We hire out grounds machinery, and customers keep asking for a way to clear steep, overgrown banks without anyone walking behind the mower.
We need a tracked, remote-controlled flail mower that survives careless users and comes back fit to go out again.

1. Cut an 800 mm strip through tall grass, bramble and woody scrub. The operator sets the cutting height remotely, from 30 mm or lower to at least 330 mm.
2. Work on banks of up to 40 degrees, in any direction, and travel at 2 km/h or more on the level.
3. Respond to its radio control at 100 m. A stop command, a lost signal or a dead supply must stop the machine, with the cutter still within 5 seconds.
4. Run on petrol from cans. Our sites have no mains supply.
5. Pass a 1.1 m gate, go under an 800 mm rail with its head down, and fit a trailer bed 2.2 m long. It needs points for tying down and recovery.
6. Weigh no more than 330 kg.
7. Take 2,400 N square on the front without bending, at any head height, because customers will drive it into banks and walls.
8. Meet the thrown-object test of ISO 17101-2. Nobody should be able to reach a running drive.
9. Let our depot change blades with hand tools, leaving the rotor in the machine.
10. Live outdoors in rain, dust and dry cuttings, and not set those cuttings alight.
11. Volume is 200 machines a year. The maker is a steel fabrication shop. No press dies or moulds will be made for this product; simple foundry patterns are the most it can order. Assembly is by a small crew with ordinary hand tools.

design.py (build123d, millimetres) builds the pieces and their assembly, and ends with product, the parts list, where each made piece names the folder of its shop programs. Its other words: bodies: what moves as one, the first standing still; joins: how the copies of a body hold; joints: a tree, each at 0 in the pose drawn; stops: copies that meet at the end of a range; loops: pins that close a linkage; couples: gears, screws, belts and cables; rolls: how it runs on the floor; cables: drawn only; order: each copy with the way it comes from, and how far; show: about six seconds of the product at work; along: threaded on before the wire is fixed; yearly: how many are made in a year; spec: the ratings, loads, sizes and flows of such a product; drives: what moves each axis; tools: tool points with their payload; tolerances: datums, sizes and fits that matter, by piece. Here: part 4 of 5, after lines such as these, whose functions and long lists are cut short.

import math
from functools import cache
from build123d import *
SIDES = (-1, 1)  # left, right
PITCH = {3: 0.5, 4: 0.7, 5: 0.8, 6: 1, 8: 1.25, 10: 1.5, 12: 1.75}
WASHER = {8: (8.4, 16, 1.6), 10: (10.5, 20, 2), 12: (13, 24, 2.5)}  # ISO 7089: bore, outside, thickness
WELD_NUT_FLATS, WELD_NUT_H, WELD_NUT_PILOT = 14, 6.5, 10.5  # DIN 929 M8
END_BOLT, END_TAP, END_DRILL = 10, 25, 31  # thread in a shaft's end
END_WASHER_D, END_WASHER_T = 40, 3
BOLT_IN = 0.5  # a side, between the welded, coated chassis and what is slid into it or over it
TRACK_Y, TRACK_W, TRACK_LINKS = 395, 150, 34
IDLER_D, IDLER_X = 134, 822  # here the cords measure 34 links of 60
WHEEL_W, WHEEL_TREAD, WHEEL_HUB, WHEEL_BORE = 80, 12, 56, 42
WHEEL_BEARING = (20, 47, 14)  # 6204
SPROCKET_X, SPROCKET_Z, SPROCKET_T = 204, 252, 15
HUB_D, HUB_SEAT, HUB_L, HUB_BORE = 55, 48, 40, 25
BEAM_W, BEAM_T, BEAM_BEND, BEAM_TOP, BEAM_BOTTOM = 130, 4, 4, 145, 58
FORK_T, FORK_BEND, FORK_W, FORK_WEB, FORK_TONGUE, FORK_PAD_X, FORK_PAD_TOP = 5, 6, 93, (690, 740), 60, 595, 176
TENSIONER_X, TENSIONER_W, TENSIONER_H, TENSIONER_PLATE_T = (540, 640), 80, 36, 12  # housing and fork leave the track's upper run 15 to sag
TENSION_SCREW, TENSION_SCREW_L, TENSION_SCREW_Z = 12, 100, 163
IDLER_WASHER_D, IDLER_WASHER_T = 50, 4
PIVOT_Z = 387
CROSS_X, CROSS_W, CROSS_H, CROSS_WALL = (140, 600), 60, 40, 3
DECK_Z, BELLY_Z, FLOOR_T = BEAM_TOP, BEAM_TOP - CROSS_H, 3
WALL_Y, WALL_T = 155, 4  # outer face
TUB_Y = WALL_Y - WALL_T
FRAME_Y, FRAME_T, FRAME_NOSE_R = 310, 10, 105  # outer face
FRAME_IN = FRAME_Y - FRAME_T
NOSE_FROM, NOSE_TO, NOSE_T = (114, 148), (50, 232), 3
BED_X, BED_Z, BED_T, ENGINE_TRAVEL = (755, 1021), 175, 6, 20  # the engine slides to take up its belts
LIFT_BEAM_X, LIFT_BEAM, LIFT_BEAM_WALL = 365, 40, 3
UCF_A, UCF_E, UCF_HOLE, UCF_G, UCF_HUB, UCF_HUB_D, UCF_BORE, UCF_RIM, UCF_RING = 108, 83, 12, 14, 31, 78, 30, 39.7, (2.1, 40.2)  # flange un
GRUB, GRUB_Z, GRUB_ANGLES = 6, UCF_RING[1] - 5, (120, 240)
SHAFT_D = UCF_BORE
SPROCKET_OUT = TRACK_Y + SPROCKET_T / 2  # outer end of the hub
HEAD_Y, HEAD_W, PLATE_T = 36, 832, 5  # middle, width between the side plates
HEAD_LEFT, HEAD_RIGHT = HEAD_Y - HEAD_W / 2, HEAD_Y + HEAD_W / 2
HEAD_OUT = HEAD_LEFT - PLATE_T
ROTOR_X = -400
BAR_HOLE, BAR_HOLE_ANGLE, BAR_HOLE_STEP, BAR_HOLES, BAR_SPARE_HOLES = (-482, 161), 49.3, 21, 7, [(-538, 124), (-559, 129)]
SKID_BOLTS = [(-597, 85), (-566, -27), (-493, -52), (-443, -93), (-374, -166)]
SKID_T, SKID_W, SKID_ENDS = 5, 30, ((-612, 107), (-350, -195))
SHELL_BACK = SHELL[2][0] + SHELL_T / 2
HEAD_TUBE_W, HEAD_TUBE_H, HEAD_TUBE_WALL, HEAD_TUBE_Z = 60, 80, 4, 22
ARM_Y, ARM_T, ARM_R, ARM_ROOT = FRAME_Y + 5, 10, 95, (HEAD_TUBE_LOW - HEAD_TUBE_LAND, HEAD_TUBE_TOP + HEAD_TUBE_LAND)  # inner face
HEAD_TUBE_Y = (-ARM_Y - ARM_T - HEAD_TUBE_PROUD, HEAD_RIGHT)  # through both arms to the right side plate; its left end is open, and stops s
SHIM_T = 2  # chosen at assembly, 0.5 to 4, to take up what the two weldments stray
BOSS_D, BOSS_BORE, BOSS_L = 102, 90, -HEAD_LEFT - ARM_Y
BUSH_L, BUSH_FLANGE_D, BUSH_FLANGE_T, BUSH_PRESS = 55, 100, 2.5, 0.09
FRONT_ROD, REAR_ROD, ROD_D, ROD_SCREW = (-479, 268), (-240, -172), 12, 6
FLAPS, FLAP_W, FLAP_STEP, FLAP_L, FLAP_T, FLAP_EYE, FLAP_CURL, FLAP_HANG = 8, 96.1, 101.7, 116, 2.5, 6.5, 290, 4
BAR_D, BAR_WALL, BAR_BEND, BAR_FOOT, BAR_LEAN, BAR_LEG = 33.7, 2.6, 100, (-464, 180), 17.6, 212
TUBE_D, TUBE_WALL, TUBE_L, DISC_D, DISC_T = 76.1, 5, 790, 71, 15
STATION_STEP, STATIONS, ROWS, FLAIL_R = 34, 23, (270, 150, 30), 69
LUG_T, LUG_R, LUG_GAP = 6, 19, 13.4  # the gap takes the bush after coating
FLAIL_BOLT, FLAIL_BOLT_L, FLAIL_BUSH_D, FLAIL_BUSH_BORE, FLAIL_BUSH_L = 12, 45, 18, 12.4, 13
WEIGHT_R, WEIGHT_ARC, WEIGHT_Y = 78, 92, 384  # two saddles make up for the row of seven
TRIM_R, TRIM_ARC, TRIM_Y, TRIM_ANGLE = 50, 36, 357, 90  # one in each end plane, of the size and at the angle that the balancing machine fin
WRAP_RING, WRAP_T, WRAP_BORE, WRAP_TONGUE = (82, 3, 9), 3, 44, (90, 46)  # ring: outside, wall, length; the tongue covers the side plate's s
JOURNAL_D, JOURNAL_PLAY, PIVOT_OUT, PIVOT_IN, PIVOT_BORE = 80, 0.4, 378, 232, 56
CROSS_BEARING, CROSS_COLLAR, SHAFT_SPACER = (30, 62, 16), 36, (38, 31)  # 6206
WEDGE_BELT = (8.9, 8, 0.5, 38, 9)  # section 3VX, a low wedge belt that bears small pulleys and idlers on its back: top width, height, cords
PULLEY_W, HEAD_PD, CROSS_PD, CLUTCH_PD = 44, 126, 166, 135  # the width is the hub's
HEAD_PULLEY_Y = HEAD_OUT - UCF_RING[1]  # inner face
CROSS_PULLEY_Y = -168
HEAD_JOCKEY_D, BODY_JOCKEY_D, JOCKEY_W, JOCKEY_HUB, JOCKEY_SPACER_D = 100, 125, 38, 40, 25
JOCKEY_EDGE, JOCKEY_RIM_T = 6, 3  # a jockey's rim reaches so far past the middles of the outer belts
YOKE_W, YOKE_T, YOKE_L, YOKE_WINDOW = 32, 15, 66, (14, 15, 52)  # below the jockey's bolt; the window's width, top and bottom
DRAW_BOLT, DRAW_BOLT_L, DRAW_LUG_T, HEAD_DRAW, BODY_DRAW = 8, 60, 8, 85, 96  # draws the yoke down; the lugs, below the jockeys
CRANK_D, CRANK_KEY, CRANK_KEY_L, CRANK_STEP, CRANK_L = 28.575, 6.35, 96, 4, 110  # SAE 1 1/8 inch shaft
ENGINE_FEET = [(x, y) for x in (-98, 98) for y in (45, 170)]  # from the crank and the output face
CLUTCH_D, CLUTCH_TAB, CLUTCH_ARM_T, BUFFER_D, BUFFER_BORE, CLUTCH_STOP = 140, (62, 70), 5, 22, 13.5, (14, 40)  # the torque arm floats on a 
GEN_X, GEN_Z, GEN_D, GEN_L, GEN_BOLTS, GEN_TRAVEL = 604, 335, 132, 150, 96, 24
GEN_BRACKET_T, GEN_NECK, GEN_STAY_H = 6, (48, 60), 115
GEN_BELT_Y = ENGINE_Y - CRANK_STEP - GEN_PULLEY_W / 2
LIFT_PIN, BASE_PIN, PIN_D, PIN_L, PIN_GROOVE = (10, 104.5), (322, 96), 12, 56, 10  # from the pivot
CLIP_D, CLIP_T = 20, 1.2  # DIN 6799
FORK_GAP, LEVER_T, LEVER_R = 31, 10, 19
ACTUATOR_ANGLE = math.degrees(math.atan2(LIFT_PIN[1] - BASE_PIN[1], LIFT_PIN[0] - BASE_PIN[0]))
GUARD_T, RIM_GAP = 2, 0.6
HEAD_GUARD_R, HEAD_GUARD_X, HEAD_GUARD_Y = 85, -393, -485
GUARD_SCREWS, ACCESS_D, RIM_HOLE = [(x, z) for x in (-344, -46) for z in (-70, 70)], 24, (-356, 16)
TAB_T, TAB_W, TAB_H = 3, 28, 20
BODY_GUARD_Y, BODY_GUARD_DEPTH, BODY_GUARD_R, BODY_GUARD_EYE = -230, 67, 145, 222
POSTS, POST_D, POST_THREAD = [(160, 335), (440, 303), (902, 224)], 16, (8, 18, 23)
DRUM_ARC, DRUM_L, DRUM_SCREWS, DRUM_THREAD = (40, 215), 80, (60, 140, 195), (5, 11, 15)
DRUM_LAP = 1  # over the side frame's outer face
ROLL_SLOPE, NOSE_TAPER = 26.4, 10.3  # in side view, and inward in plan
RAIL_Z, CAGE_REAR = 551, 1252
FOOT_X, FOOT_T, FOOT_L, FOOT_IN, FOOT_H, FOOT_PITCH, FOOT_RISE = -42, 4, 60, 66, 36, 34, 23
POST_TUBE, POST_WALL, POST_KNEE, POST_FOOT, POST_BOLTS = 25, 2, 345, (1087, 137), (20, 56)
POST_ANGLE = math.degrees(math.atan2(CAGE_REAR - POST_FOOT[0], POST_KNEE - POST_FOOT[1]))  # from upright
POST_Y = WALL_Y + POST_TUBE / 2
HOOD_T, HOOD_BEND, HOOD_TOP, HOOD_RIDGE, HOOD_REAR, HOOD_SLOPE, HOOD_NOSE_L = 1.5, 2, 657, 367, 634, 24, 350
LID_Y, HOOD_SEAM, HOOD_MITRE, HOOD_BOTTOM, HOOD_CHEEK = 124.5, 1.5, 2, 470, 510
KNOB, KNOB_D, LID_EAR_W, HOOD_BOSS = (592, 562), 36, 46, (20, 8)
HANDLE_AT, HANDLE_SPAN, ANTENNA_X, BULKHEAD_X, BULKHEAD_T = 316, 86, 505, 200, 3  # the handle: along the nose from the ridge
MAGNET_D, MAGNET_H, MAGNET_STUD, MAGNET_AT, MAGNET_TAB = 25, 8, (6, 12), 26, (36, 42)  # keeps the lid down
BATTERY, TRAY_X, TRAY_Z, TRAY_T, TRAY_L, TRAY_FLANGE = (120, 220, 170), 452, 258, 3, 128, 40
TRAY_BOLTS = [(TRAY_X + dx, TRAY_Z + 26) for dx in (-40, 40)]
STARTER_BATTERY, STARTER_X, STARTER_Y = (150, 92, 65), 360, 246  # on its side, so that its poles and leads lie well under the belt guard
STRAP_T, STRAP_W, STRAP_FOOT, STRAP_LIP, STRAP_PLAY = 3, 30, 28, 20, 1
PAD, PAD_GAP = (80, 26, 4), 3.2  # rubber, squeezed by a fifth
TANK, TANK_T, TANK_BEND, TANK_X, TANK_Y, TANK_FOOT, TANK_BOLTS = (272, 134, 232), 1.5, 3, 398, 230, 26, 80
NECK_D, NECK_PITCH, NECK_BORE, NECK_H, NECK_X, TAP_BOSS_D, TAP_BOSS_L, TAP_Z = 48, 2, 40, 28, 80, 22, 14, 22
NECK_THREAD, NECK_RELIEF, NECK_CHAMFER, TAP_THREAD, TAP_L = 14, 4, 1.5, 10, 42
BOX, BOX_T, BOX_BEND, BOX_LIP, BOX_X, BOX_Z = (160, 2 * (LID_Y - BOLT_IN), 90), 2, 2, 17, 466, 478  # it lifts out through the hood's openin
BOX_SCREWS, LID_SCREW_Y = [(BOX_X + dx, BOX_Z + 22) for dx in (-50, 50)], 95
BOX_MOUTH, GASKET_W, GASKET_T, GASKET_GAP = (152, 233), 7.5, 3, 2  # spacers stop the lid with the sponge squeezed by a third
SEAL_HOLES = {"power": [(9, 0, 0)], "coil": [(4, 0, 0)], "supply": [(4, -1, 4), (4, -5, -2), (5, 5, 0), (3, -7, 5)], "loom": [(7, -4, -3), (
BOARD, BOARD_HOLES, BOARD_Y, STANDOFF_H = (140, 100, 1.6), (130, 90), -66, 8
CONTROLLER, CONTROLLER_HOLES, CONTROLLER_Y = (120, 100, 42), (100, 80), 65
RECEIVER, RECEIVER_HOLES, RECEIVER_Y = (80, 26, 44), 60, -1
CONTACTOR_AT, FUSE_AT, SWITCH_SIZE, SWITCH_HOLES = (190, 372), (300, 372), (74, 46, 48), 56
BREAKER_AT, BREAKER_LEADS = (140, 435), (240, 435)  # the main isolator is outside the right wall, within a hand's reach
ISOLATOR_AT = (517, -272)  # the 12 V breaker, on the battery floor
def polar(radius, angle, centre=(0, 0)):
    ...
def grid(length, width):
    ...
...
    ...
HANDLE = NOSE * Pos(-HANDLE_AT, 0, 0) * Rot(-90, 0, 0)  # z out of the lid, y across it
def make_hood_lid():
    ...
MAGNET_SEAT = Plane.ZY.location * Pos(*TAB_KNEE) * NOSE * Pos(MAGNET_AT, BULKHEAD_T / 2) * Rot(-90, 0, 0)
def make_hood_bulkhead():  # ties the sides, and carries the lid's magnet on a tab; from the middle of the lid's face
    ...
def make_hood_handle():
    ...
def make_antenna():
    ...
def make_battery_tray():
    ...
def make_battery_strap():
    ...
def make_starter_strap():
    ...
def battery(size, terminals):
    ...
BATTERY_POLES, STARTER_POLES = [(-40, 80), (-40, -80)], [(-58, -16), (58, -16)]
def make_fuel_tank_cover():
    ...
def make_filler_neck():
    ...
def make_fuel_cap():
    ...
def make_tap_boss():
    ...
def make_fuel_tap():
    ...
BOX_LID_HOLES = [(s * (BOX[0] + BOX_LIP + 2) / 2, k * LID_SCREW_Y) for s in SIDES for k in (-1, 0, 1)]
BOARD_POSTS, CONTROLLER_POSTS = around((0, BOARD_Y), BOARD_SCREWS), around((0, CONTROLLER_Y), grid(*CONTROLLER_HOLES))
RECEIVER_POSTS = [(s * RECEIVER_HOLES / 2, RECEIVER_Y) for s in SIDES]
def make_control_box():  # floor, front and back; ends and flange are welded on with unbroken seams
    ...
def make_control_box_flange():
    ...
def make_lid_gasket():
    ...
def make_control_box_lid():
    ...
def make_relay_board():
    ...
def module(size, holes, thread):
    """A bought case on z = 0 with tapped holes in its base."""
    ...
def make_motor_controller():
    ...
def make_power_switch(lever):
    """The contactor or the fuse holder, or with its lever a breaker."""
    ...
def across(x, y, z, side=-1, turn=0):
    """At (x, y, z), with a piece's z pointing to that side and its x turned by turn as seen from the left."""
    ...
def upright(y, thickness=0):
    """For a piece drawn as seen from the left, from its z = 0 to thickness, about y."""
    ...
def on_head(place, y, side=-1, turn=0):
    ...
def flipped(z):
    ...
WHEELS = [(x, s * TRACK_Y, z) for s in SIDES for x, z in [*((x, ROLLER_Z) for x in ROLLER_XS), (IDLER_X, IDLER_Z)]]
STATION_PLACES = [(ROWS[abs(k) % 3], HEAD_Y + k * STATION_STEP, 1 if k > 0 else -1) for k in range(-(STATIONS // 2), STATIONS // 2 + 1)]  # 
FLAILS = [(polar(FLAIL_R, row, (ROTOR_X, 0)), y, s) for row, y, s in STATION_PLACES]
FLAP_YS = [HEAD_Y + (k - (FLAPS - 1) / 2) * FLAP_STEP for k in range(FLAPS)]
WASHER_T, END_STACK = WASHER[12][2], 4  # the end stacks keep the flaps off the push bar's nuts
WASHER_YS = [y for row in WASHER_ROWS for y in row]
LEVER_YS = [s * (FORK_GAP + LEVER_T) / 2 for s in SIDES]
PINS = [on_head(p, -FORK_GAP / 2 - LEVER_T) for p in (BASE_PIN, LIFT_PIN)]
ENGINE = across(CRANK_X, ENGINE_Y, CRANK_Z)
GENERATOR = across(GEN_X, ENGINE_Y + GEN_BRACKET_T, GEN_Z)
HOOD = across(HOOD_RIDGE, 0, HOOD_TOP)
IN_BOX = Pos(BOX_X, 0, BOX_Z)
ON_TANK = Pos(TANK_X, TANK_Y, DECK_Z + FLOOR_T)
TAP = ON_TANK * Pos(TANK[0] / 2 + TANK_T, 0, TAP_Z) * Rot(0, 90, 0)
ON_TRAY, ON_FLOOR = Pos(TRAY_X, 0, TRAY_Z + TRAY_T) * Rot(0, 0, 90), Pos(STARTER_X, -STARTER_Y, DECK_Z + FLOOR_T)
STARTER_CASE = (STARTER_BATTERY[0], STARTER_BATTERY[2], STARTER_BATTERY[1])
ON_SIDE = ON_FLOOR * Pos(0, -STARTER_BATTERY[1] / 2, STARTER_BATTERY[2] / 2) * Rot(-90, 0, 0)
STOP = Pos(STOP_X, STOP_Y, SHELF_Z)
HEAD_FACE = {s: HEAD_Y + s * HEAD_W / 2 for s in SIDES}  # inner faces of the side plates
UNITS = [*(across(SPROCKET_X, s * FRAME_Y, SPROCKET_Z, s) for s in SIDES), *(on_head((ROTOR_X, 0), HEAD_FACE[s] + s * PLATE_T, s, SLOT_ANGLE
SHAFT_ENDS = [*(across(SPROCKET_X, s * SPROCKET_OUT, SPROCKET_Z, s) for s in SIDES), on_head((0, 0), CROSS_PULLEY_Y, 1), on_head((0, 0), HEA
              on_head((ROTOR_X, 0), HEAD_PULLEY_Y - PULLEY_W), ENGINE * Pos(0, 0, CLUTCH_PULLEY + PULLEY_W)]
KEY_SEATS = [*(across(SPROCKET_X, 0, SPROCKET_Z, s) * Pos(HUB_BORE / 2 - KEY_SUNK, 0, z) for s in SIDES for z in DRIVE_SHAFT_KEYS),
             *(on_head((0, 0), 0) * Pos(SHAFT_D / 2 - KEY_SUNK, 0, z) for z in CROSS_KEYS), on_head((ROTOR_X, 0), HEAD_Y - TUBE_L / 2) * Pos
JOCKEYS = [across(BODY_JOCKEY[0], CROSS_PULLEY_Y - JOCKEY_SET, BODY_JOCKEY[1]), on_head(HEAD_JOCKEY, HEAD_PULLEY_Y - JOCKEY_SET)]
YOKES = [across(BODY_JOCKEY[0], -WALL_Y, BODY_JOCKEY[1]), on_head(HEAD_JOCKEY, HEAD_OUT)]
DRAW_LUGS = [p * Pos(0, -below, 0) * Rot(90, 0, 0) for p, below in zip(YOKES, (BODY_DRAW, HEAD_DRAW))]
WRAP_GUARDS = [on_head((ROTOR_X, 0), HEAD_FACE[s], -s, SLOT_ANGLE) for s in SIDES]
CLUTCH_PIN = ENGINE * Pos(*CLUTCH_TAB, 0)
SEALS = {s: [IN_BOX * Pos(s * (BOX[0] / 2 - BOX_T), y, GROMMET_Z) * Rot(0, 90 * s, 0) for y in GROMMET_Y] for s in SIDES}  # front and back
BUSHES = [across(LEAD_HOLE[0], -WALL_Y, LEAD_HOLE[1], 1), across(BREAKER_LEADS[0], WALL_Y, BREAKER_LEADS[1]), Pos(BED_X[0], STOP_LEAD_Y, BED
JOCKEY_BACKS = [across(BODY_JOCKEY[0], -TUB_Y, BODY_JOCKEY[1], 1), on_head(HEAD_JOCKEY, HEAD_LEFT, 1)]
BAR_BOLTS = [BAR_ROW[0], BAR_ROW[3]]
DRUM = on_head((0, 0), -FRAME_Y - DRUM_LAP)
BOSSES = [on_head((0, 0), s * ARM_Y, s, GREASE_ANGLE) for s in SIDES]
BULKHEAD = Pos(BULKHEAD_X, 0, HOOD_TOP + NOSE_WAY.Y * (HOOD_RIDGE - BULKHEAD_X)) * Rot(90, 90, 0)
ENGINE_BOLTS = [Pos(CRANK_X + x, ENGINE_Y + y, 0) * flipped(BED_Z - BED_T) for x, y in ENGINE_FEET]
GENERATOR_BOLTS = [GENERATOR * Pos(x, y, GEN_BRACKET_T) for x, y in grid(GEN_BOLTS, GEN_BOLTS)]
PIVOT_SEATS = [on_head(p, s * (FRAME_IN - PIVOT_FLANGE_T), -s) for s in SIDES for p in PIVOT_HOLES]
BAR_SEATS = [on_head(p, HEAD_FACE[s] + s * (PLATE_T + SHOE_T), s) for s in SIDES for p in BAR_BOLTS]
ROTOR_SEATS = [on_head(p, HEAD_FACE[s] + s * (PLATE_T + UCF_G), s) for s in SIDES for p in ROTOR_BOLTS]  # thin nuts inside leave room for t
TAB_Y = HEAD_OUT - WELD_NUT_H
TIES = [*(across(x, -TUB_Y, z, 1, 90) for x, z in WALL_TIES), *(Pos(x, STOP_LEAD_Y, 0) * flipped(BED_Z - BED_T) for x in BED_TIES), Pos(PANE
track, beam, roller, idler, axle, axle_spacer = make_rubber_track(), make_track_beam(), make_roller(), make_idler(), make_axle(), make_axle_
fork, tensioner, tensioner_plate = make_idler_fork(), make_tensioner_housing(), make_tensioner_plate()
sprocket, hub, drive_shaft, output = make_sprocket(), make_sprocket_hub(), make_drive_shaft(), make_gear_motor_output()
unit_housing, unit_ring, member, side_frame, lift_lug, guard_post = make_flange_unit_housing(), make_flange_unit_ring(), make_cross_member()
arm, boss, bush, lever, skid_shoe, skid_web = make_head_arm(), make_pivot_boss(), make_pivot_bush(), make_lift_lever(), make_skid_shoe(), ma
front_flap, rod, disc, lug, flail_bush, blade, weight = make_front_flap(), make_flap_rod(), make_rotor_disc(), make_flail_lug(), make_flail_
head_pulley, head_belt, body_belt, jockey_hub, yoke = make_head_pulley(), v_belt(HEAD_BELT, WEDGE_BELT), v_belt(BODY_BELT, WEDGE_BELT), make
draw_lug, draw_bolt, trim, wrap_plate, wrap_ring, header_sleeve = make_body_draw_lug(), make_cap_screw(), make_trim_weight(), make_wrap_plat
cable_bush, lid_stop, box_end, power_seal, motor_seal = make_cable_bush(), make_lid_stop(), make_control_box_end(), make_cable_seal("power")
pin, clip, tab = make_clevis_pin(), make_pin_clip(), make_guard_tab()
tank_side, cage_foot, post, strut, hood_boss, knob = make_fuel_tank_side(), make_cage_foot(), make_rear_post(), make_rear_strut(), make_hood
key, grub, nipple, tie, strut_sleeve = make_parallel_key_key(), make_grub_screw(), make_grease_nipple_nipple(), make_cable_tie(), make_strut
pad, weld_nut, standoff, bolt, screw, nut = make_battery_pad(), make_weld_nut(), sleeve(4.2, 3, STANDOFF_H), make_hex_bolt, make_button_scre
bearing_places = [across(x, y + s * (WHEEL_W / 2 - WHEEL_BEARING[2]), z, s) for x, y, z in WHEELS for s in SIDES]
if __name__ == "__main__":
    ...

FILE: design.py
    cross_places = [on_head((0, 0), -y) for y in (PIVOT_IN, CROSS_SHOULDERS[1])]
    assembly = Compound(children=[
        *[upright(s * TRACK_Y) * beam for s in SIDES],  # Track beam
        *[across(x, 0, BELLY_Z + CROSS_H / 2) * member for x in CROSS_X],  # Cross member
        Pos(0, 0, BELLY_Z - FLOOR_T) * make_belly_plate(),  # Belly plate-1
        upright(-TUB_Y) * make_left_wall(),  # Left wall-1
        upright(WALL_Y) * make_right_wall(),  # Right wall-1
        *[upright(s * (FRAME_Y - FRAME_T / 2), FRAME_T) * side_frame for s in SIDES],  # Side frame
        Pos(NOSE_FROM[0], 0, NOSE_FROM[1]) * Rot(0, -NOSE_ANGLE, 0) * make_nose_plate(),  # Nose plate-1
        Pos(0, 0, DECK_Z) * make_battery_floor(),  # Battery floor-1
        Pos(0, 0, DECK_Z) * make_tank_floor(),  # Tank floor-1
        Pos(0, 0, BED_Z - BED_T) * make_engine_bed(),  # Engine bed-1
        Pos(BED_X[0], 0, 0) * Rot(90, 90, 0) * make_bed_web(),  # Bed web-1
        on_head((LIFT_BEAM_X, BASE_PIN[1]), 0) * make_lift_beam(),  # Lift beam-1
        *[on_head(BASE_PIN, y + LEVER_T / 2) * lift_lug for y in LEVER_YS],  # Lift lug
        GENERATOR * make_generator_bracket(),  # Generator bracket-1
        Pos(CROSS_X[1] - GEN_BRACKET_T / 2, 0, DECK_Z) * Rot(90, 90, 0) * make_generator_stay(),  # Generator stay-1
        *[across(x, -WALL_Y, z) * guard_post for x, z in POSTS],  # Guard post
        *[across(x, s * LID_Y, z, s) * hood_boss for s in SIDES for x, z in (KNOB, *BOX_SCREWS)],  # Hood boss
        *[across(LID_STOP[0], s * TUB_Y, LID_STOP[1], -s) * lid_stop for s in SIDES],  # Lid stop
        *[across(x, s * WALL_Y, z, s) * weld_nut for s in SIDES for x, z in FOOT_BOLTS],  # Weld nut
        *[on_head(p, -WALL_Y) * weld_nut for p in EYE_SCREWS],  # Eye weld nut
        *[p * cable_bush for p in BUSHES],  # Cable bush
        *[p * tie for p in TIES],  # Cable tie
        *[across(TENSIONER_X[0], s * TRACK_Y, BEAM_TOP) * tensioner for s in SIDES],  # Tensioner housing
        *[Pos(TENSIONER_X[0], s * TRACK_Y, BEAM_TOP) * Rot(90, -90, 0) * tensioner_plate for s in SIDES],  # Tensioner plate
        *[upright(s * TRACK_Y) * fork for s in SIDES],  # Idler fork
        *[Pos(FORK_PAD_X - TENSION_SCREW_L, s * TRACK_Y, TENSION_SCREW_Z) * Rot(0, -90, 0) * bolt(TENSION_SCREW, TENSION_SCREW_L) for s in SIDES],  # Tension screw
        *[Pos(TENSIONER_X[0] - TENSIONER_PLATE_T, s * TRACK_Y, TENSION_SCREW_Z) * Rot(0, -90, 0) * nut(TENSION_SCREW, False) for s in SIDES],  # Tension lock nut
        *[across(*w) * roller for w in WHEELS if w[0] != IDLER_X],  # Roller
        *[across(*w) * idler for w in WHEELS if w[0] == IDLER_X],  # Idler
        *[across(*w) * axle for w in WHEELS],  # Axle
        *[p * make_bearing_ring(WHEEL_BEARING, False) for p in bearing_places],  # Wheel bearing inner ring
        *[p * make_bearing_ring(WHEEL_BEARING, True) for p in bearing_places],  # Wheel bearing outer ring
        *[across(x, y + s * WHEEL_W / 2, z, s) * axle_spacer for x, y, z in WHEELS for s in SIDES],  # Axle spacer
        *[across(x, y + s * (BEAM_W / 2 + IDLER_WASHER_T * (x == IDLER_X)), z, s) * bolt(END_BOLT, 25) for x, y, z in WHEELS for s in SIDES],  # Axle bolt, thread lock
        *[across(x, y + s * BEAM_W / 2, z, s) * make_washer(10.5, IDLER_WASHER_D, IDLER_WASHER_T) for x, y, z in WHEELS if x == IDLER_X for s in SIDES],  # Idler washer
        across(SPROCKET_X, -TUB_Y, SPROCKET_Z) * make_gear_motor(-1),  # Left gear motor-1
        across(SPROCKET_X, TUB_Y, SPROCKET_Z) * make_gear_motor(1),  # Right gear motor-1
        across(SPROCKET_X, -TUB_Y, SPROCKET_Z, -1) * output,  # Left gear motor output-1
        across(SPROCKET_X, TUB_Y, SPROCKET_Z, 1) * output,  # Right gear motor output-1
        *[across(SPROCKET_X + x, s * WALL_Y, SPROCKET_Z + z, s) * bolt(8, 16) for s in SIDES for x, z in GEARBOX_BOLTS],  # Gear motor bolt, thread lock
        *[across(SPROCKET_X, 0, SPROCKET_Z, s) * drive_shaft for s in SIDES],  # Drive shaft
        *[p * unit_housing for p in UNITS],  # Flange bearing housing
        *[p * unit_ring for p in UNITS],  # Flange bearing inner ring
        *[p * Rot(0, 0, a) * Pos(SHAFT_D / 2 + GRUB, 0, GRUB_Z) * Rot(0, 90, 0) * grub for p in UNITS for a in GRUB_ANGLES],  # Grub screw, thread lock
        *[p * Pos(x, y, UCF_G) * bolt(10, 25) for p in UNITS[:2] for x, y in grid(UCF_E, UCF_E)],  # Drive bearing bolt, thread lock
        *[across(SPROCKET_X, s * (SPROCKET_OUT - HUB_L), SPROCKET_Z, s) * hub for s in SIDES],  # Sprocket hub
        *[across(SPROCKET_X, s * TRACK_Y, SPROCKET_Z) * sprocket for s in SIDES],  # Sprocket
        *[p * Rot(0, 90, 0) * key for p in KEY_SEATS],  # Key
        *[p * make_washer(10.5, END_WASHER_D, END_WASHER_T) for p in SHAFT_ENDS],  # End washer
        *[p * Pos(0, 0, END_WASHER_T) * bolt(END_BOLT, 25) for p in SHAFT_ENDS],  # End bolt, thread lock
        *[upright(s * TRACK_Y) * track for s in SIDES],  # Rubber track
        on_head((0, 0), HEAD_LEFT) * make_left_side_plate(),  # Left side plate-1
        on_head((0, 0), HEAD_RIGHT + PLATE_T) * make_right_side_plate(),  # Right side plate-1
        on_head((0, 0), HEAD_Y) * make_head_shell(),  # Head shell-1
        on_head((SHELL_BACK + HEAD_TUBE_W / 2, HEAD_TUBE_Z), sum(HEAD_TUBE_Y) / 2) * make_head_tube(),  # Head tube-1
        *[on_head((0, 0), s * (ARM_Y + ARM_T / 2) + ARM_T / 2) * arm for s in SIDES],  # Head arm
        *[p * boss for p in BOSSES],  # Pivot boss
        *[p * bush for p in BOSSES],  # Pivot bush
        *[on_head((0, 0), s * FRAME_Y, s) * make_washer(JOURNAL_D, BUSH_FLANGE_D, SHIM_T) for s in SIDES],  # Pivot shim
        *[p * GREASE_WAY * Pos(0, 0, BOSS_D / 2) * nipple for p in BOSSES],  # Grease nipple
        *[on_head((0, 0), y + LEVER_T / 2) * lever for y in LEVER_YS],  # Lift lever
        *[on_head((0, 0), HEAD_FACE[s] + s * (PLATE_T + SKID_T / 2) + SKID_T / 2) * skid_web for s in SIDES],  # Skid web
        *[on_head((0, 0), HEAD_FACE[s] + s * (PLATE_T + (SKID_T + SKID_W) / 2)) * skid_shoe for s in SIDES],  # Skid shoe
        *[on_head(p, HEAD_FACE[s], -s) * screw(10, 25) for s in SIDES for p in SKID_BOLTS],  # Skid screw
        *[on_head(p, HEAD_FACE[s] + s * (PLATE_T + SKID_T), s) * nut(10) for s in SIDES for p in SKID_BOLTS],  # Skid nut
        on_head(BAR_FOOT, HEAD_Y, turn=90 + BAR_LEAN) * Rot(90, 0, 0) * make_push_bar(),  # Push bar-1
        on_head(BAR_HOLE, HEAD_OUT, turn=BAR_HOLE_ANGLE) * make_left_bar_shoe(),  # Left bar shoe-1
        on_head(BAR_HOLE, HEAD_RIGHT + PLATE_T, turn=BAR_HOLE_ANGLE) * make_right_bar_shoe(),  # Right bar shoe-1
        *[p * make_washer(*WASHER[10]) for p in BAR_SEATS],  # Push bar washer
        *[p * Pos(0, 0, WASHER[10][2]) * bolt(10, 20) for p in BAR_SEATS],  # Push bar bolt, thread lock
        *[on_head(p, HEAD_FACE[s], -s) * nut(10, False) for s in SIDES for p in BAR_BOLTS],  # Push bar nut
        *[on_head(p, HEAD_Y) * rod for p in (FRONT_ROD, REAR_ROD)],  # Flap rod
        *[on_head(p, HEAD_FACE[s] + s * (PLATE_T + 1.5 * (p == REAR_ROD)), s) * screw(ROD_SCREW, 16) for p in (FRONT_ROD, REAR_ROD) for s in SIDES],  # Rod screw, thread lock
        *[on_head(REAR_ROD, HEAD_FACE[s] + s * PLATE_T, s) * make_washer(6.4, 25, 1.5) for s in SIDES],  # Rod washer
        *[on_head(FRONT_ROD, y, turn=-FLAP_HANG) * front_flap for y in FLAP_YS],  # Front flap
        on_head(REAR_ROD, HEAD_Y, turn=-2 * FLAP_HANG) * make_rear_flap(),  # Rear flap-1
        *[on_head(FRONT_ROD, y, 1) * make_washer(*WASHER[12]) for y in WASHER_YS],  # Flap washer
        on_head((ROTOR_X, 0), HEAD_Y) * make_rotor_tube(),  # Rotor tube-1
        *[on_head((ROTOR_X, 0), HEAD_Y + s * TUBE_L / 2, s) * disc for s in SIDES],  # Rotor disc
        on_head((ROTOR_X, 0), HEAD_Y - TUBE_L / 2) * make_drive_stub(),  # Drive stub-1
        on_head((ROTOR_X, 0), HEAD_Y + TUBE_L / 2, 1) * make_idle_stub(),  # Idle stub-1
        *[on_head((ROTOR_X, 0), y + s * (LUG_GAP + LUG_T) / 2, turn=row) * lug for row, y, _ in STATION_PLACES for s in SIDES],  # Flail lug
        *[on_head((ROTOR_X, 0), HEAD_Y + s * WEIGHT_Y, turn=ROWS[0]) * weight for s in SIDES],  # Balance weight
        *[on_head((ROTOR_X, 0), HEAD_Y + s * TRIM_Y, turn=TRIM_ANGLE) * trim for s in SIDES],  # Trim weight
        *[on_head(p, y + FLAIL_BUSH_L / 2) * flail_bush for p, y, _ in FLAILS],  # Flail bush
        *[on_head(p, y, s, ROWS[0]) * blade for p, y, _ in FLAILS for s in SIDES],  # Flail blade
        *[on_head(p, y + s * (LUG_GAP / 2 + LUG_T), s) * bolt(FLAIL_BOLT, FLAIL_BOLT_L) for p, y, s in FLAILS],  # Flail bolt
        *[on_head(p, y - s * (LUG_GAP / 2 + LUG_T), -s) * nut(FLAIL_BOLT) for p, y, s in FLAILS],  # Flail nut
        *[p * wrap_plate for p in WRAP_GUARDS],  # Wrap plate
        *[p * Pos(0, 0, WRAP_T) * wrap_ring for p in WRAP_GUARDS],  # Wrap ring
        *[p * make_washer(*WASHER[10]) for p in ROTOR_SEATS],  # Rotor bearing washer
        *[p * Pos(0, 0, WASHER[10][2]) * bolt(10, 30) for p in ROTOR_SEATS],  # Rotor bearing bolt, thread lock
        *[on_head(p, HEAD_FACE[s] - s * WRAP_T, -s) * make_thin_nut(10) for s in SIDES for p in ROTOR_BOLTS],  # Rotor bearing nut
        UNITS[3] * make_bearing_cap(),  # Bearing cap-1
        on_head((0, 0), 0) * make_pivot_housing(),  # Pivot housing-1
        on_head((0, 0), 0, 1) * make_pivot_stub(),  # Pivot stub-1
        *[p * make_washer(*WASHER[8]) for p in PIVOT_SEATS],  # Pivot washer
        *[p * Pos(0, 0, WASHER[8][2]) * bolt(8, 20) for p in PIVOT_SEATS],  # Pivot bolt, thread lock
        on_head((0, 0), 0) * make_cross_shaft(),  # Cross shaft-1
        *[p * make_bearing_ring(CROSS_BEARING, False) for p in cross_places],  # Cross bearing inner ring
        *[p * make_bearing_ring(CROSS_BEARING, True) for p in cross_places],  # Cross bearing outer ring
        on_head((0, 0), CROSS_PULLEY_Y - PULLEY_W) * make_inner_shaft_spacer(),  # Inner shaft spacer-1
        on_head((0, 0), -PIVOT_OUT) * make_outer_shaft_spacer(),  # Outer shaft spacer-1
        on_head((0, 0), CROSS_PULLEY_Y) * make_cross_pulley(),  # Cross pulley-1
        *[on_head((x, 0), HEAD_PULLEY_Y) * head_pulley for x in (0, ROTOR_X)],  # Head pulley
        *[on_head((0, 0), HEAD_PULLEY_Y - z) * head_belt for z in HEAD_GROOVES],  # Head belt
        *[upright(CROSS_PULLEY_Y - z) * body_belt for z in BODY_GROOVES],  # Body belt
        upright(GEN_BELT_Y) * v_belt(GEN_BELT, WEDGE_BELT),  # Generator belt-1
        JOCKEYS[0] * jockey_hub,  # Body jockey hub-1
        JOCKEYS[1] * jockey_hub,  # Head jockey hub-1
        JOCKEYS[0] * make_jockey_wheel(BODY_JOCKEY_D, BODY_GROOVES),  # Body jockey wheel-1
        JOCKEYS[1] * make_jockey_wheel(HEAD_JOCKEY_D, HEAD_GROOVES),  # Head jockey wheel-1
        *[p * yoke for p in YOKES],  # Jockey yoke
        DRAW_LUGS[0] * draw_lug,  # Body draw lug-1
        DRAW_LUGS[1] * draw_lug,  # Head draw lug-1
        *[p * Pos(0, YOKE_T / 2, DRAW_LUG_T) * draw_bolt for p in DRAW_LUGS],  # Draw bolt, thread lock
        JOCKEYS[1] * flipped(0) * make_head_jockey_spacer(),  # Head jockey spacer-1
        JOCKEYS[0] * Pos(0, 0, JOCKEY_HUB) * bolt(12, 80),  # Body jockey bolt-1
        JOCKEYS[1] * Pos(0, 0, JOCKEY_HUB) * bolt(12, 110),  # Head jockey bolt-1
        *[p * make_washer(*WASHER[12]) for p in JOCKEY_BACKS],  # Jockey washer
        *[p * Pos(0, 0, WASHER_T) * nut(12) for p in JOCKEY_BACKS],  # Jockey nut
        ENGINE * make_engine(),  # Engine-1
        ENGINE * make_engine_blower(),  # Engine blower housing-1
        ENGINE * make_air_cleaner(),  # Engine air cleaner-1
        ENGINE * make_crankshaft(),  # Engine crankshaft-1
        *[p * make_washer(*WASHER[10]) for p in ENGINE_BOLTS],  # Engine washer
        *[p * Pos(0, 0, WASHER[10][2]) * bolt(10, 25) for p in ENGINE_BOLTS],  # Engine bolt, thread lock
        ENGINE * Pos(CRANK_D / 2 - CRANK_KEY_SUNK, 0, CRANK_KEY_Z) * make_crank_key(),  # Crank key-1
        ENGINE * Pos(0, 0, CRANK_STEP) * make_engine_pulley(),  # Engine pulley-1
        ENGINE * make_clutch_coil(),  # Clutch coil-1
        ENGINE * make_clutch_pulley(),  # Clutch pulley-1
        CLUTCH_PIN * Pos(0, 0, CLUTCH_FROM + 2) * make_clutch_buffer(),  # Clutch buffer-1
        CLUTCH_PIN * make_clutch_stop(),  # Clutch stop-1
        CLUTCH_PIN * Pos(0, 0, CLUTCH_STOP[1]) * bolt(8, 55),  # Clutch bolt, thread lock-1
        ENGINE * make_silencer(),  # Silencer-1
        ENGINE * make_silencer_shield(),  # Silencer shield-1
        *[ENGINE * Pos(x, y, 0) * header_sleeve for x, y in PORTS],  # Header sleeve
        *[ENGINE * Pos(x, y, 8) * bolt(8, 25) for x, y in PORT_HOLES],  # Silencer bolt, high-temperature thread lock
        GENERATOR * make_generator(),  # Generator-1
        GENERATOR * make_generator_rotor(),  # Generator rotor-1
        *[p * make_washer(*WASHER[8]) for p in GENERATOR_BOLTS],  # Generator washer
        *[p * Pos(0, 0, WASHER[8][2]) * bolt(8, 20) for p in GENERATOR_BOLTS],  # Generator bolt, thread lock

        on_head(BASE_PIN, 0, turn=ACTUATOR_ANGLE) * make_actuator(),  # Lift actuator-1
        on_head(LIFT_PIN, 0, turn=ACTUATOR_ANGLE) * make_actuator_rod(),  # Lift actuator rod-1
        *[p * pin for p in PINS],  # Clevis pin
        *[p * Pos(0, 0, -PIN_GRIP - CLIP_T) * clip for p in PINS],  # Pin clip
        on_head((0, 0), HEAD_GUARD_Y + GUARD_T) * make_head_guard_face(),  # Head guard face-1
        on_head((0, 0), HEAD_OUT) * make_head_guard_rim(),  # Head guard rim-1
        *[on_head(p, HEAD_OUT) * weld_nut for p in GUARD_SCREWS],  # Guard weld nut
        *[on_head(p, TAB_Y, turn=180 * (p[1] < 0)) * tab for p in GUARD_SCREWS],  # Guard tab
        *[on_head(p, TAB_Y - TAB_T) * screw(8, 12) for p in GUARD_SCREWS],  # Head guard screw, thread lock
        upright(BODY_GUARD_Y + GUARD_T) * make_body_guard_face(),  # Body guard face-1
        upright(BODY_GUARD_Y + GUARD_T + BODY_GUARD_DEPTH) * make_body_guard_rim(),  # Body guard rim-1
        *[across(x, BODY_GUARD_Y, z) * bolt(8, 16) for x, z in POSTS],  # Body guard bolt, thread lock
        on_head((0, 0), -FRAME_IN) * make_pivot_trough(),  # Pivot trough-1
        upright(BODY_GUARD_Y + GUARD_T) * make_guard_cheek(),  # Guard cheek-1
        upright(-WALL_Y) * make_guard_chin(),  # Guard chin-1
        on_head((0, 0), GUARD_T - TUB_Y) * make_eye_cover(),  # Eye cover-1
        *[on_head(p, GUARD_T - TUB_Y, 1) * screw(8, 12) for p in EYE_SCREWS],  # Eye cover screw, thread lock
        DRUM * make_pivot_cover(),  # Pivot cover-1
        *[DRUM * Rot(0, 0, a) * Pos(FRAME_NOSE_R + GUARD_T, 0, -FRAME_T / 2 - DRUM_LAP) * Rot(0, 90, 0) * screw(5, 10) for a in DRUM_SCREWS],  # Pivot cover screw, thread lock
        Pos(0, 0, 0) * make_left_roll_bar(),  # Left roll bar-1
        Pos(0, 0, 0) * make_right_roll_bar(),  # Right roll bar-1
        Pos(0, 0, RAIL_Z) * make_waist_rail(),  # Waist rail-1
        *[Pos(FOOT_SEAT[0], 0, FOOT_SEAT[1]) * Rot(0, -ROLL_SLOPE, 0) * Rot(0, 0, 90 - 90 * s) * cage_foot for s in SIDES],  # Cage foot
        *[Pos(CAGE_REAR, s * POST_Y, POST_KNEE) * post for s in SIDES],  # Rear post
        *[Pos(CAGE_REAR, s * POST_Y, POST_KNEE) * Rot(0, POST_ANGLE, 0) * Rot(180, 0, 0) * strut for s in SIDES],  # Rear strut
        *[across(x, s * WALL_Y, z, s) * strut_sleeve for s in SIDES for x, z in POST_HOLES],  # Strut sleeve
        upright(0) * make_rear_panel(),  # Rear panel-1
        *[across(x, s * (TUB_Y - FOOT_T), z, -s) * bolt(8, 16) for s in SIDES for x, z in FOOT_BOLTS],  # Cage foot bolt, thread lock
        *[across(x, s * (WALL_Y + POST_TUBE), z, s) * bolt(8, 40) for s in SIDES for x, z in POST_HOLES],  # Strut bolt
        *[across(x, s * TUB_Y, z, -s) * nut(8) for s in SIDES for x, z in POST_HOLES],  # Strut nut
        HOOD * make_left_hood_side(),  # Left hood side-1
        HOOD * make_right_hood_side(),  # Right hood side-1
        BULKHEAD * make_hood_bulkhead(),  # Hood bulkhead-1
        BULKHEAD * MAGNET_SEAT * make_lid_magnet(),  # Lid magnet-1
        BULKHEAD * MAGNET_SEAT * flipped(-BULKHEAD_T) * nut(MAGNET_STUD[0]),  # Magnet nut-1
        HOOD * make_hood_lid(),  # Hood lid-1
        HOOD * HANDLE * make_hood_handle(),  # Hood handle-1
        *[HOOD * HANDLE * Pos(0, s * HANDLE_SPAN / 2) * flipped(-HOOD_T) * screw(6, 12) for s in SIDES],  # Handle screw, thread lock
        *[across(KNOB[0], s * HOOD_OUT, KNOB[1], s) * knob for s in SIDES],  # Hood knob
        *[across(KNOB[0], s * (LID_Y - HOOD_T), KNOB[1], -s) * make_clinch_nut(6) for s in SIDES],  # Hood clinch nut
        *[across(x, s * HOOD_OUT, z, s) * screw(6, 40) for s in SIDES for x, z in BOX_SCREWS],  # Hood screw, thread lock
        Pos(ANTENNA_X, 0, HOOD_TOP) * make_antenna(),  # Antenna-1
        Pos(ANTENNA_X, 0, 0) * flipped(HOOD_TOP - HOOD_T) * nut(12, False),  # Antenna nut-1
        Pos(TRAY_X, 0, TRAY_Z) * make_battery_tray(),  # Battery tray-1
        *[across(x, s * WALL_Y, z, s) * bolt(8, 20) for s in SIDES for x, z in TRAY_BOLTS],  # Tray bolt
        *[across(x, s * (TUB_Y - BOLT_IN - TRAY_T), z, -s) * nut(8) for s in SIDES for x, z in TRAY_BOLTS],  # Tray nut
        *[Pos(TRAY_X, y, 0) * flipped(TRAY_Z) * make_clinch_nut(6) for y in strap_holes(BATTERY[1])],  # Tray clinch nut
        Pos(TRAY_X, 0, TRAY_Z + TRAY_T) * battery(BATTERY, BATTERY_POLES),  # Traction battery-1
        ON_TRAY * make_battery_strap(),  # Battery strap-1
        ON_SIDE * battery(STARTER_CASE, STARTER_POLES),  # Starter battery-1
        ON_FLOOR * make_starter_strap(),  # Starter strap-1
        *[p * Pos(0, 0, size[2] + PAD_GAP) * pad for p, size in ((ON_TRAY, BATTERY), (ON_FLOOR, STARTER_BATTERY))],  # Battery pad
        *[Pos(TRAY_X, y, TRAY_Z + TRAY_T + STRAP_T) * screw(6, 12) for y in strap_holes(BATTERY[1])],  # Battery strap screw, thread lock
        *[Pos(x, y, DECK_Z + FLOOR_T + STRAP_T) * screw(6, 16) for x, y in STARTER_HOLES],  # Starter strap screw
        *[Pos(x, y, 0) * flipped(DECK_Z) * nut(6) for x, y in STARTER_HOLES],  # Starter strap nut
        *[ON_TANK * Rot(0, 0, turn) * tank_side for turn in (180, 0)],  # Fuel tank side
        ON_TANK * make_fuel_tank_cover(),  # Fuel tank cover-1
        ON_TANK * Pos(NECK_X, 0, TANK[2] + TANK_T) * make_filler_neck(),  # Filler neck-1
        ON_TANK * Pos(NECK_X, 0, TANK[2] + TANK_T + NECK_H - NECK_THREAD) * make_fuel_cap(),  # Fuel cap-1
        TAP * make_tap_boss(),  # Tap boss-1
        TAP * Pos(0, 0, TAP_BOSS_L) * make_fuel_tap(),  # Fuel tap-1
        *[Pos(x, y, DECK_Z + FLOOR_T + TANK_T) * bolt(8, 16) for x, y in TANK_HOLES],  # Tank bolt
        *[Pos(x, y, 0) * flipped(DECK_Z) * nut(8) for x, y in TANK_HOLES],  # Tank nut
        IN_BOX * make_control_box(),  # Control box-1
        *[across(BOX_X, s * (BOX[1] - BOX_T) / 2 + BOX_T / 2, BOX_Z) * box_end for s in SIDES],  # Control box end
        IN_BOX * Pos(0, 0, BOX[2] - BOX_T) * make_control_box_flange(),  # Control box flange-1
        IN_BOX * Pos(0, 0, BOX[2]) * make_lid_gasket(),  # Lid gasket-1
        *[IN_BOX * Pos(x, y, BOX[2]) * make_washer(4.3, 8, GASKET_GAP) for x, y in BOX_LID_HOLES],  # Lid spacer
        IN_BOX * Pos(0, 0, BOX[2] + GASKET_GAP) * make_control_box_lid(),  # Control box lid-1
        *[across(x, s * (BOX[1] / 2 - BOX_T), z, -s) * make_clinch_nut(6) for s in SIDES for x, z in BOX_SCREWS],  # Box clinch nut
        *[IN_BOX * Pos(x, y, 0) * flipped(BOX[2] - BOX_T) * make_clinch_nut(4) for x, y in BOX_LID_HOLES],  # Lid clinch nut
        *[IN_BOX * Pos(x, y, BOX[2] + GASKET_GAP + BOX_T) * screw(4, 10) for x, y in BOX_LID_HOLES],  # Box lid screw, thread lock
        *[SEALS[-1][k] * power_seal for k in (0, 2, 3)],  # Power cable seal
        SEALS[-1][1] * make_cable_seal("coil"),  # Coil lead seal-1
        SEALS[1][0] * make_cable_seal("supply"),  # Supply lead seal-1
        SEALS[1][1] * make_cable_seal("loom"),  # Loom seal-1
        *[p * Rot(0, 0, turn) * motor_seal for p, turn in zip(SEALS[1][2:], (0, 90))],  # Motor cable seal
        *[IN_BOX * Pos(x, y, 0) * standoff for x, y in BOARD_POSTS],  # Standoff
        IN_BOX * Pos(0, BOARD_Y, STANDOFF_H) * make_relay_board(),  # Relay board-1
        *[IN_BOX * Pos(x, y, STANDOFF_H + BOARD[2]) * screw(3, 6) for x, y in BOARD_POSTS],  # Board screw, thread lock
        IN_BOX * Pos(0, CONTROLLER_Y, BOX_T) * make_motor_controller(),  # Motor controller-1
        IN_BOX * Pos(0, RECEIVER_Y, BOX_T) * module(RECEIVER, [(x, 0) for x, _ in RECEIVER_POSTS], 5),  # Radio receiver-1
        *[IN_BOX * Pos(x, y, 0) * flipped(0) * screw(5, 10) for x, y in CONTROLLER_POSTS + RECEIVER_POSTS],  # Module screw, locking patch
        across(CONTACTOR_AT[0], TUB_Y, CONTACTOR_AT[1]) * make_power_switch(False),  # Main contactor-1
        across(FUSE_AT[0], TUB_Y, FUSE_AT[1]) * make_power_switch(False),  # Generator fuse-1
        across(BREAKER_AT[0], WALL_Y, BREAKER_AT[1], 1) * make_power_switch(True),  # Main breaker-1
        *[across(x + dx, y, z, s) * screw(6, 12) for (x, z), y, s in ((CONTACTOR_AT, WALL_Y, 1), (FUSE_AT, WALL_Y, 1), (BREAKER_AT, TUB_Y, -1)) for dx, _ in SWITCH_POSTS],  # Switch screw, thread lock
        Pos(*ISOLATOR_AT, DECK_Z + FLOOR_T) * make_power_switch(True),  # Control breaker-1
        *[Pos(x, y, 0) * flipped(DECK_Z) * screw(6, 12) for x, y in around(ISOLATOR_AT, SWITCH_POSTS)],  # Breaker screw, thread lock
        STOP * make_emergency_stop_body(),  # Emergency stop body-1
        STOP * make_emergency_stop_head(),  # Emergency stop head-1
        STOP * make_emergency_stop_nut(),  # Emergency stop nut-1
        STOP * make_emergency_stop_contacts(),  # Emergency stop contacts-1
    ])

# Product

BLUE, WHITE, BLACK, ZINC = "#1c2f9e paint", "#ececec paint", "#1b1b1d paint", "zinc steel"
MILD, STRUCTURAL, SHEET, SHAFT = "mild steel S235", "structural steel S355", "steel DC01", "steel C45"
LEFT, RIGHT, FRONT, REAR, ABOVE, BELOW = (0, -1, 0), (0, 1, 0), (-1, 0, 0), (1, 0, 0), (0, 0, 1), (0, 0, -1)
OUT = {1: LEFT, 2: RIGHT}  # by the number of a side
IN = {1: RIGHT, 2: LEFT}
SIDE_NAMES = {1: "left", 2: "right"}


def made(material, finish, *names):
    return {name: {"folder": name.lower().replace(" ", "_"), "material": material, "finish": finish} for name in names}


def standard(size, *names):
    return {name: {"bought": size} for name in names}


def unit(bought, material, finish, grams, threads=(), **more):
    return {"bought": bought, "material": material, "finish": finish, "grams": grams, **({"threads": list(threads)} if threads else {}), **more}


def thread(d, start, way, length, male=False, pitch=None):
    return {"male": male, "d": d, "pitch": pitch or PITCH[d], "from": list(start), "to": list(Vector(start) + Vector(way) * length)}


def copies(name, last=1, first=1):
    return [f"{name}-{k}" for k in range(first, last + 1)]


def pair(name, k):
    return copies(name, 2 * k, 2 * k - 1)


def of_side(name, side, each):
    return copies(name, side * each, (side - 1) * each + 1)


def put(names, way=None, travel=None, **more):
    return {"put": [names] if isinstance(names, str) else names, **({"from": list(way), "travel": travel} if way else {}), **more}


def steer(names, *moves):
    return put(names, path=[list(m) for m in moves])


def group(name, *steps):
    return {"group": name, "steps": list(steps)}


def hinge(name, on, at, **more):
    return {"name": name, "type": "hinge", "on": on, "moves": name, "at": list(at), "axis": [0, 1, 0], **more}


def head_point(place, y=HEAD_Y):
    return (place[0], y, PIVOT_Z + place[1])


def joined(kind, one, *others):
    return [[one, other, kind] for other in others]


ENGINE_NAME = "V-twin petrol engine 764 cc, 18 kW at 3600 rpm, electric start, with magneto ignition, fuel cut-off valve, speed sensor and throttle actuator"
GEAR_MOTOR = "brushless gear motor 36 V 800 W, 74 N m at 75 rpm, with worm gearbox size 063, 40:1, Hall encoder and spring brake 4 N m"
ACTUATOR_NAME = "electric linear actuator 12 V 12 A, 6000 N, holds 18000 N, 8 mm/s, stroke 100, IP65, self-locking, with end switches, current cut-off and potentiometer"
UCF_NAME, CLUTCH_NAME = "four-bolt flange bearing with a sealed insert, size 206, for a shaft of 30", "electromagnetic clutch 12 V 4 A, 120 N m, with a brake of 15 N m, pulley 4 x 3V 136"
GENERATOR_NAME, JOCKEY_NAME = "generator 36 V 1800 W with rectifier and charge regulator, pulley 3V 71", "flat idler pulley {} x {:.0f} with sealed bearings, bore 12"
JOCKEY_NAMES = {name: JOCKEY_NAME.format(d, middles[-1] - middles[0] + 2 * JOCKEY_EDGE) for name, d, middles in (("Body", BODY_JOCKEY_D, BODY_GROOVES), ("Head", HEAD_JOCKEY_D, HEAD_GROOVES))}
STOP_NAME, SILENCER_NAME = "emergency stop button 22 mm, 40 mm head, twist release, 2 NC", "silencer with spark arrester, heat shield, insulated headers and port gaskets for a 764 cc V-twin"

PIECES = {
    **made(MILD, BLACK, "Track beam", "Cross member", "Belly plate", "Left wall", "Right wall", "Nose plate", "Battery floor", "Tank floor", "Engine bed", "Lift beam", "Generator bracket", "Generator stay", "Guard post",
           "Hood boss", "Tensioner housing", "Tensioner plate", "Left roll bar", "Right roll bar", "Waist rail", "Cage foot", "Rear post", "Rear strut", "Strut sleeve",
           "Rear panel", "Battery tray", "Battery strap", "Starter strap", "Balance weight", "Trim weight", "Bed web", "Lid stop", "Body draw lug", "Filler neck", "Tap boss", "Rear flap"),
    **made(STRUCTURAL, BLACK, "Idler fork", "Push bar", "Left bar shoe", "Right bar shoe", "Lift lug", "Sprocket hub", "Skid web", "Skid shoe", "Rotor tube", "Rotor disc", "Drive stub", "Idle stub", "Flail lug"),
    **made("wear steel 450 HB", BLACK, "Sprocket"),
    **made("ductile iron", BLACK, "Roller", "Idler", "Pivot housing", "Pivot stub"),
    **made(STRUCTURAL, WHITE, "Side frame"),
    **made(STRUCTURAL, BLUE, "Left side plate", "Right side plate", "Head arm", "Pivot boss", "Lift lever"),
    **made(MILD, BLUE, "Head shell", "Head tube", "Hood bulkhead", "Wrap plate", "Wrap ring"),
    "Head draw lug": {"folder": "body_draw_lug", "material": MILD, "finish": BLUE},
    **made(MILD, "#3c3c3e paint", "Front flap"),
    **made(SHEET, BLUE, "Left hood side", "Right hood side", "Hood lid"),
    **made(SHEET, WHITE, "Head guard face", "Head guard rim", "Guard tab", "Body guard face", "Body guard rim", "Pivot cover", "Pivot trough"),
    **made(SHEET, BLACK, "Fuel tank side", "Fuel tank cover", "Guard cheek", "Guard chin", "Eye cover"),
    **made("aluminium 5052-H32", "aluminium", "Control box", "Control box end", "Control box flange", "Control box lid"),
    **made(SHAFT, ZINC, "Axle", "Drive shaft", "Cross shaft", "Flap rod"),
    **made(MILD, ZINC, "Axle spacer", "Inner shaft spacer", "Outer shaft spacer", "Head jockey spacer", "Jockey yoke", "Clutch stop"),
    **made("alloy steel 42CrMo4", "blackened steel", "Flail blade", "Flail bush"),
    **made("cast iron", "blackened steel", "Head pulley", "Cross pulley", "Engine pulley"),
    **made("phosphor bronze", "bronze", "Pivot bush"),
    **made("FR4", "green", "Relay board"),
    **standard("ISO4017 M8x16", "Gear motor bolt, thread lock", "Body guard bolt, thread lock", "Cage foot bolt, thread lock", "Tank bolt"),
    **standard("ISO4017 M8x20", "Pivot bolt, thread lock", "Generator bolt, thread lock", "Tray bolt"),
    **standard("ISO4017 M8x25", "Silencer bolt, high-temperature thread lock"),
    **standard("ISO4017 M8x40", "Strut bolt"),
    **standard("ISO4017 M8x55", "Clutch bolt, thread lock"),
    **standard("ISO4017 M10x20", "Push bar bolt, thread lock"),
    **standard("ISO4017 M10x25", "Axle bolt, thread lock", "Drive bearing bolt, thread lock", "End bolt, thread lock", "Engine bolt, thread lock"),
    **standard("ISO4017 M10x30", "Rotor bearing bolt, thread lock"),
    **standard("ISO4017 M12x45", "Flail bolt"),
    **standard("ISO4017 M12x80", "Body jockey bolt"),
    **standard("ISO4017 M12x100", "Tension screw"),
    **standard("ISO4017 M12x110", "Head jockey bolt"),
    **standard("ISO7380 M3x6", "Board screw, thread lock"),
    **standard("ISO7380 M4x10", "Box lid screw, thread lock"),
    **standard("ISO7380 M5x10", "Pivot cover screw, thread lock", "Module screw, locking patch"),
    **standard("ISO7380 M6x12", "Handle screw, thread lock", "Battery strap screw, thread lock", "Switch screw, thread lock", "Breaker screw, thread lock"),
    **standard("ISO7380 M6x40", "Hood screw, thread lock"),
    **standard("ISO7380 M6x16", "Rod screw, thread lock", "Starter strap screw"),
    **standard("ISO7380 M8x12", "Head guard screw, thread lock", "Eye cover screw, thread lock"),
    **standard("ISO7380 M10x25", "Skid screw"),
    **standard("ISO4032 M10", "Push bar nut"),
    **standard("ISO4035 M10", "Rotor bearing nut"),
    **standard("ISO7040 M6", "Starter strap nut", "Magnet nut"),
    **standard("ISO7040 M8", "Strut nut", "Tray nut", "Tank nut"),
    "Skid nut": {"bought": "ISO7040 M10", "finish": "blackened steel"},
    **standard("ISO7040 M12", "Flail nut", "Jockey nut"),
    **standard("ISO4032 M12", "Tension lock nut", "Antenna nut"),
    **standard("ISO7089 M8", "Generator washer", "Pivot washer"),
    **standard("ISO7089 M10", "Engine washer", "Push bar washer", "Rotor bearing washer"),
    **standard("ISO7089 M12", "Jockey washer"),
    **standard("ISO4026 M6x6", "Grub screw, thread lock"),
    **standard("CLINCH M6", "Hood clinch nut", "Tray clinch nut", "Box clinch nut"),
    **standard("CLINCH M4", "Lid clinch nut"),
    **standard("STANDOFF M3x8", "Standoff"),
    **standard("DIN6799 10", "Pin clip"),
    "Wheel bearing inner ring": unit("ball bearing 6204-2RS C3, 20 x 47 x 14", "bearing steel 100Cr6", "bright steel", 34),
    "Wheel bearing outer ring": unit("ball bearing 6204-2RS C3, 20 x 47 x 14", "bearing steel 100Cr6", "bright steel", 74),
    "Flap washer": {"bought": "ISO7089 M12", "finish": "brass"},
    "Cross bearing inner ring": unit("ball bearing 6206-2RS C3, 30 x 62 x 16", "bearing steel 100Cr6", "bright steel", 60),
    "Cross bearing outer ring": unit("ball bearing 6206-2RS C3, 30 x 62 x 16", "bearing steel 100Cr6", "bright steel", 140),
    "Flange bearing housing": unit(UCF_NAME, "cast iron", BLACK, 960),
    "Flange bearing inner ring": unit(UCF_NAME, "bearing steel 100Cr6", "bright steel", 140, [thread(GRUB, (*polar(UCF_RIM / 2, a), GRUB_Z), polar(-1, a), (UCF_RIM - UCF_BORE) / 2) for a in GRUB_ANGLES]),
    **{name: unit("hexagon weld nut DIN 929 M8, plain steel", "mild steel", finish, 6, [thread(8, (0, 0, 0), ABOVE, WELD_NUT_H)]) for name, finish in (("Weld nut", BLACK), ("Eye weld nut", BLACK), ("Guard weld nut", BLUE))},
    "Grease nipple": unit("grease nipple M6, DIN 71412 A, straight", ZINC, ZINC, 3.1, [thread(GREASE_NIPPLE_D, (0, 0, -GREASE_NIPPLE_DEEP), ABOVE, GREASE_NIPPLE_DEEP, True)]),
    "Lid magnet": unit("neodymium pot magnet 25 x 8, stud M6 x 12, 200 N on thick steel", "steel", ZINC, 30, [thread(MAGNET_STUD[0], (0, 0, 0), BELOW, MAGNET_STUD[1], True)]),
    "Cable tie": unit("push-mount cable tie with fir-tree stem, for a hole of 6.6, UV-stable", "PA6", "black plastic", 2),
    "Bearing cap": unit("closed end cap for a size 206 flange bearing", "PP", "black plastic", 20),
    "Key": unit("parallel key DIN6885 A 8 x 7 x 32, steel C45", SHAFT, "bright steel", 13.31),
    "Crank key": unit("parallel key 6.35 x 6.35 x 96, steel C45", SHAFT, "bright steel", 30),
    "End washer": unit("large washer M10, 40 x 3, zinc steel", "mild steel", ZINC, 28),
    "Idler washer": unit("large washer M10, 50 x 4, zinc steel", "mild steel", ZINC, 59),
    "Rod washer": unit("large or penny washer M6, 25 x 1.5, zinc steel", "mild steel", ZINC, 5),
    "Clevis pin": unit("clevis pin 12 x 56 with clip groove, 42CrMo4 quenched and tempered, yield 900 MPa, zinc-plated", "alloy steel 42CrMo4", ZINC, 59),
    "Draw bolt, thread lock": unit("socket head cap screw M8 x 60, 8.8, threaded to the head, zinc-plated", "steel", ZINC, 27, [thread(DRAW_BOLT, (0, 0, 0), BELOW, DRAW_BOLT_L, True)]),
    "Pivot shim": unit("shim washer DIN 988, 80 x 100 x 2", "steel", "bright steel", 44),
    "Rubber track": unit("rubber track 150 x 60 x 34 with steel cords and drive links", "rubber", "#242426 rubber", 8500, flexible=True),
    "Head belt": unit("cogged low-stretch wedge V-belt 3VX487, 9 x 8, effective length 1237", "rubber EPDM", "black rubber", 75, flexible=True),
    "Body belt": unit("cogged low-stretch wedge V-belt 3VX900, 9 x 8, effective length 2286", "rubber EPDM", "black rubber", 140, flexible=True),
    "Generator belt": unit("cogged low-stretch wedge V-belt 3VX326, 9 x 8, effective length 828", "rubber EPDM", "black rubber", 50, flexible=True),
    **{f"{name} jockey hub": unit(bought, "steel", "bright steel", 110) for name, bought in JOCKEY_NAMES.items()},
    **{f"{name} jockey wheel": unit(JOCKEY_NAMES[name], "steel", ZINC, grams) for name, grams in (("Body", 690), ("Head", 590))},
    **{f"{name} gear motor": unit(GEAR_MOTOR, "aluminium", "aluminium", 9000, [thread(8, (x, y, 0), (0, 0, s), 16) for x, y in GEARBOX_BOLTS]) for name, s in (("Left", -1), ("Right", 1))},
    **{f"{name} gear motor output": unit(GEAR_MOTOR, "steel", "bright steel", 1800) for name in ("Left", "Right")},
    "Engine": unit(ENGINE_NAME, "aluminium", "#55565a paint", 38500, [*(thread(8, (*p, 0), BELOW, 20) for p in (*PORT_HOLES, CLUTCH_TAB)), *(thread(10, (x, ENGINE_FOOT, -y), RIGHT, 21) for x, y in ENGINE_FEET)]),
    "Engine blower housing": unit(ENGINE_NAME, "PP", "black plastic", 1500),
    "Engine air cleaner": unit(ENGINE_NAME, "PP", "#2a2a2c plastic", 1000),
    "Engine crankshaft": unit(ENGINE_NAME, "steel", "bright steel", 1000, [thread(END_BOLT, (0, 0, CRANK_L), BELOW, END_TAP)]),
    "Silencer": unit(SILENCER_NAME, "steel", BLACK, 3200),
    "Silencer shield": unit(SILENCER_NAME, "steel", "#38393d paint", 1000),
    "Header sleeve": unit(SILENCER_NAME, "stainless steel", "bright steel", 60),
    "Clutch coil": unit(CLUTCH_NAME, "steel", ZINC, 1400),
    "Clutch buffer": unit("rubber grommet, hole 22, bore 13.5, for plate of 5", "rubber EPDM", "black rubber", 3, flexible=True),
    "Clutch pulley": unit(CLUTCH_NAME, "steel", "blackened steel", 3200),
    "Generator": unit(GENERATOR_NAME, "aluminium", "aluminium", 4200, [thread(8, (*p, 0), BELOW, 14) for p in grid(GEN_BOLTS, GEN_BOLTS)]),
    "Generator rotor": unit(GENERATOR_NAME, "steel", ZINC, 850),
    "Lift actuator": unit(ACTUATOR_NAME, "aluminium", "aluminium", 4400),
    "Lift actuator rod": unit(ACTUATOR_NAME, "stainless steel", "chrome", 700),
    "Hood handle": unit("bridge handle, 86 between two M6 bushes", "PA6", "black plastic", 35, [thread(6, (0, s * HANDLE_SPAN / 2, 0), ABOVE, 13) for s in SIDES]),
    "Hood knob": unit("star knob 36, stud M6 x 40", "PA6 and steel", "black plastic", 25, [thread(6, (0, 0, 0), BELOW, 40, True)]),
    "Antenna": unit("radio antenna, dome 40, stud M12", "ASA", "white plastic", 45, [thread(12, (0, 0, 0), BELOW, 16, True)]),
    "Traction battery": unit("lithium battery 36 V 25 Ah, IP67, with protection board, charge limiter 20 A, thermistor and terminal covers", "ABS", "#22405c plastic", 6500),
    "Starter battery": unit("lithium starter battery 12 V 8 Ah, 400 A, IP67, with protection board, thermistor and terminal covers", "ABS", "grey plastic", 1300),
    "Fuel cap": unit("vented fuel cap M48 x 2 with NBR gasket", "PA6", "black plastic", 40, [thread(NECK_D, (0, 0, 0), ABOVE, NECK_THREAD, pitch=NECK_PITCH)]),
    "Fuel tap": unit("fuel tap M10 with strainer and sealing ring, for 8 mm hose", "zinc", ZINC, 60, [thread(TAP_THREAD, (0, 0, 0), BELOW, 12, True)]),
    **{name: unit(f"IP67 sealing grommet, hole 25, for sheet of 2, for cables of {' and '.join(str(d) for d, *_ in SEAL_HOLES[kind])}", "rubber EPDM", "black rubber", 4, flexible=True)
       for name, kind in (("Power cable seal", "power"), ("Coil lead seal", "coil"), ("Supply lead seal", "supply"), ("Loom seal", "loom"), ("Motor cable seal", "motor"))},
    "Lid gasket": unit("self-adhesive closed-cell EPDM sponge strip 7.5 x 3", "foam", "black rubber", 3),
    "Lid spacer": unit("spacer washer 4.3 x 8 x 2, stainless", "stainless steel", "bright steel", 0.6),
    "Cable bush": unit("push-in cable bush, hole 32, bore 27", "PA6", "black plastic", 3),
    "Battery pad": unit("self-adhesive rubber pad 80 x 26 x 4", "rubber EPDM", "black rubber", 10),
    "Motor controller": unit("two-channel brushless motor controller 36 V, 2 x 60 A, potted, with brake outputs and precharge", "aluminium", "aluminium", 750, [thread(5, (*p, 0), ABOVE, 12) for p in grid(*CONTROLLER_HOLES)]),
    "Radio receiver": unit("industrial radio receiver 5 V, potted, serial output, failsafe, 300 m, with antenna socket", "ABS", "black plastic", 70, [thread(5, (x, 0, 0), ABOVE, 12) for x, _ in RECEIVER_POSTS]),
    "Main contactor": unit("sealed contactor 48 V 150 A, coil 12 V 0.5 A, with terminal covers", "PBT", "black plastic", 300, [thread(6, (*p, 0), ABOVE, 12) for p in SWITCH_POSTS]),
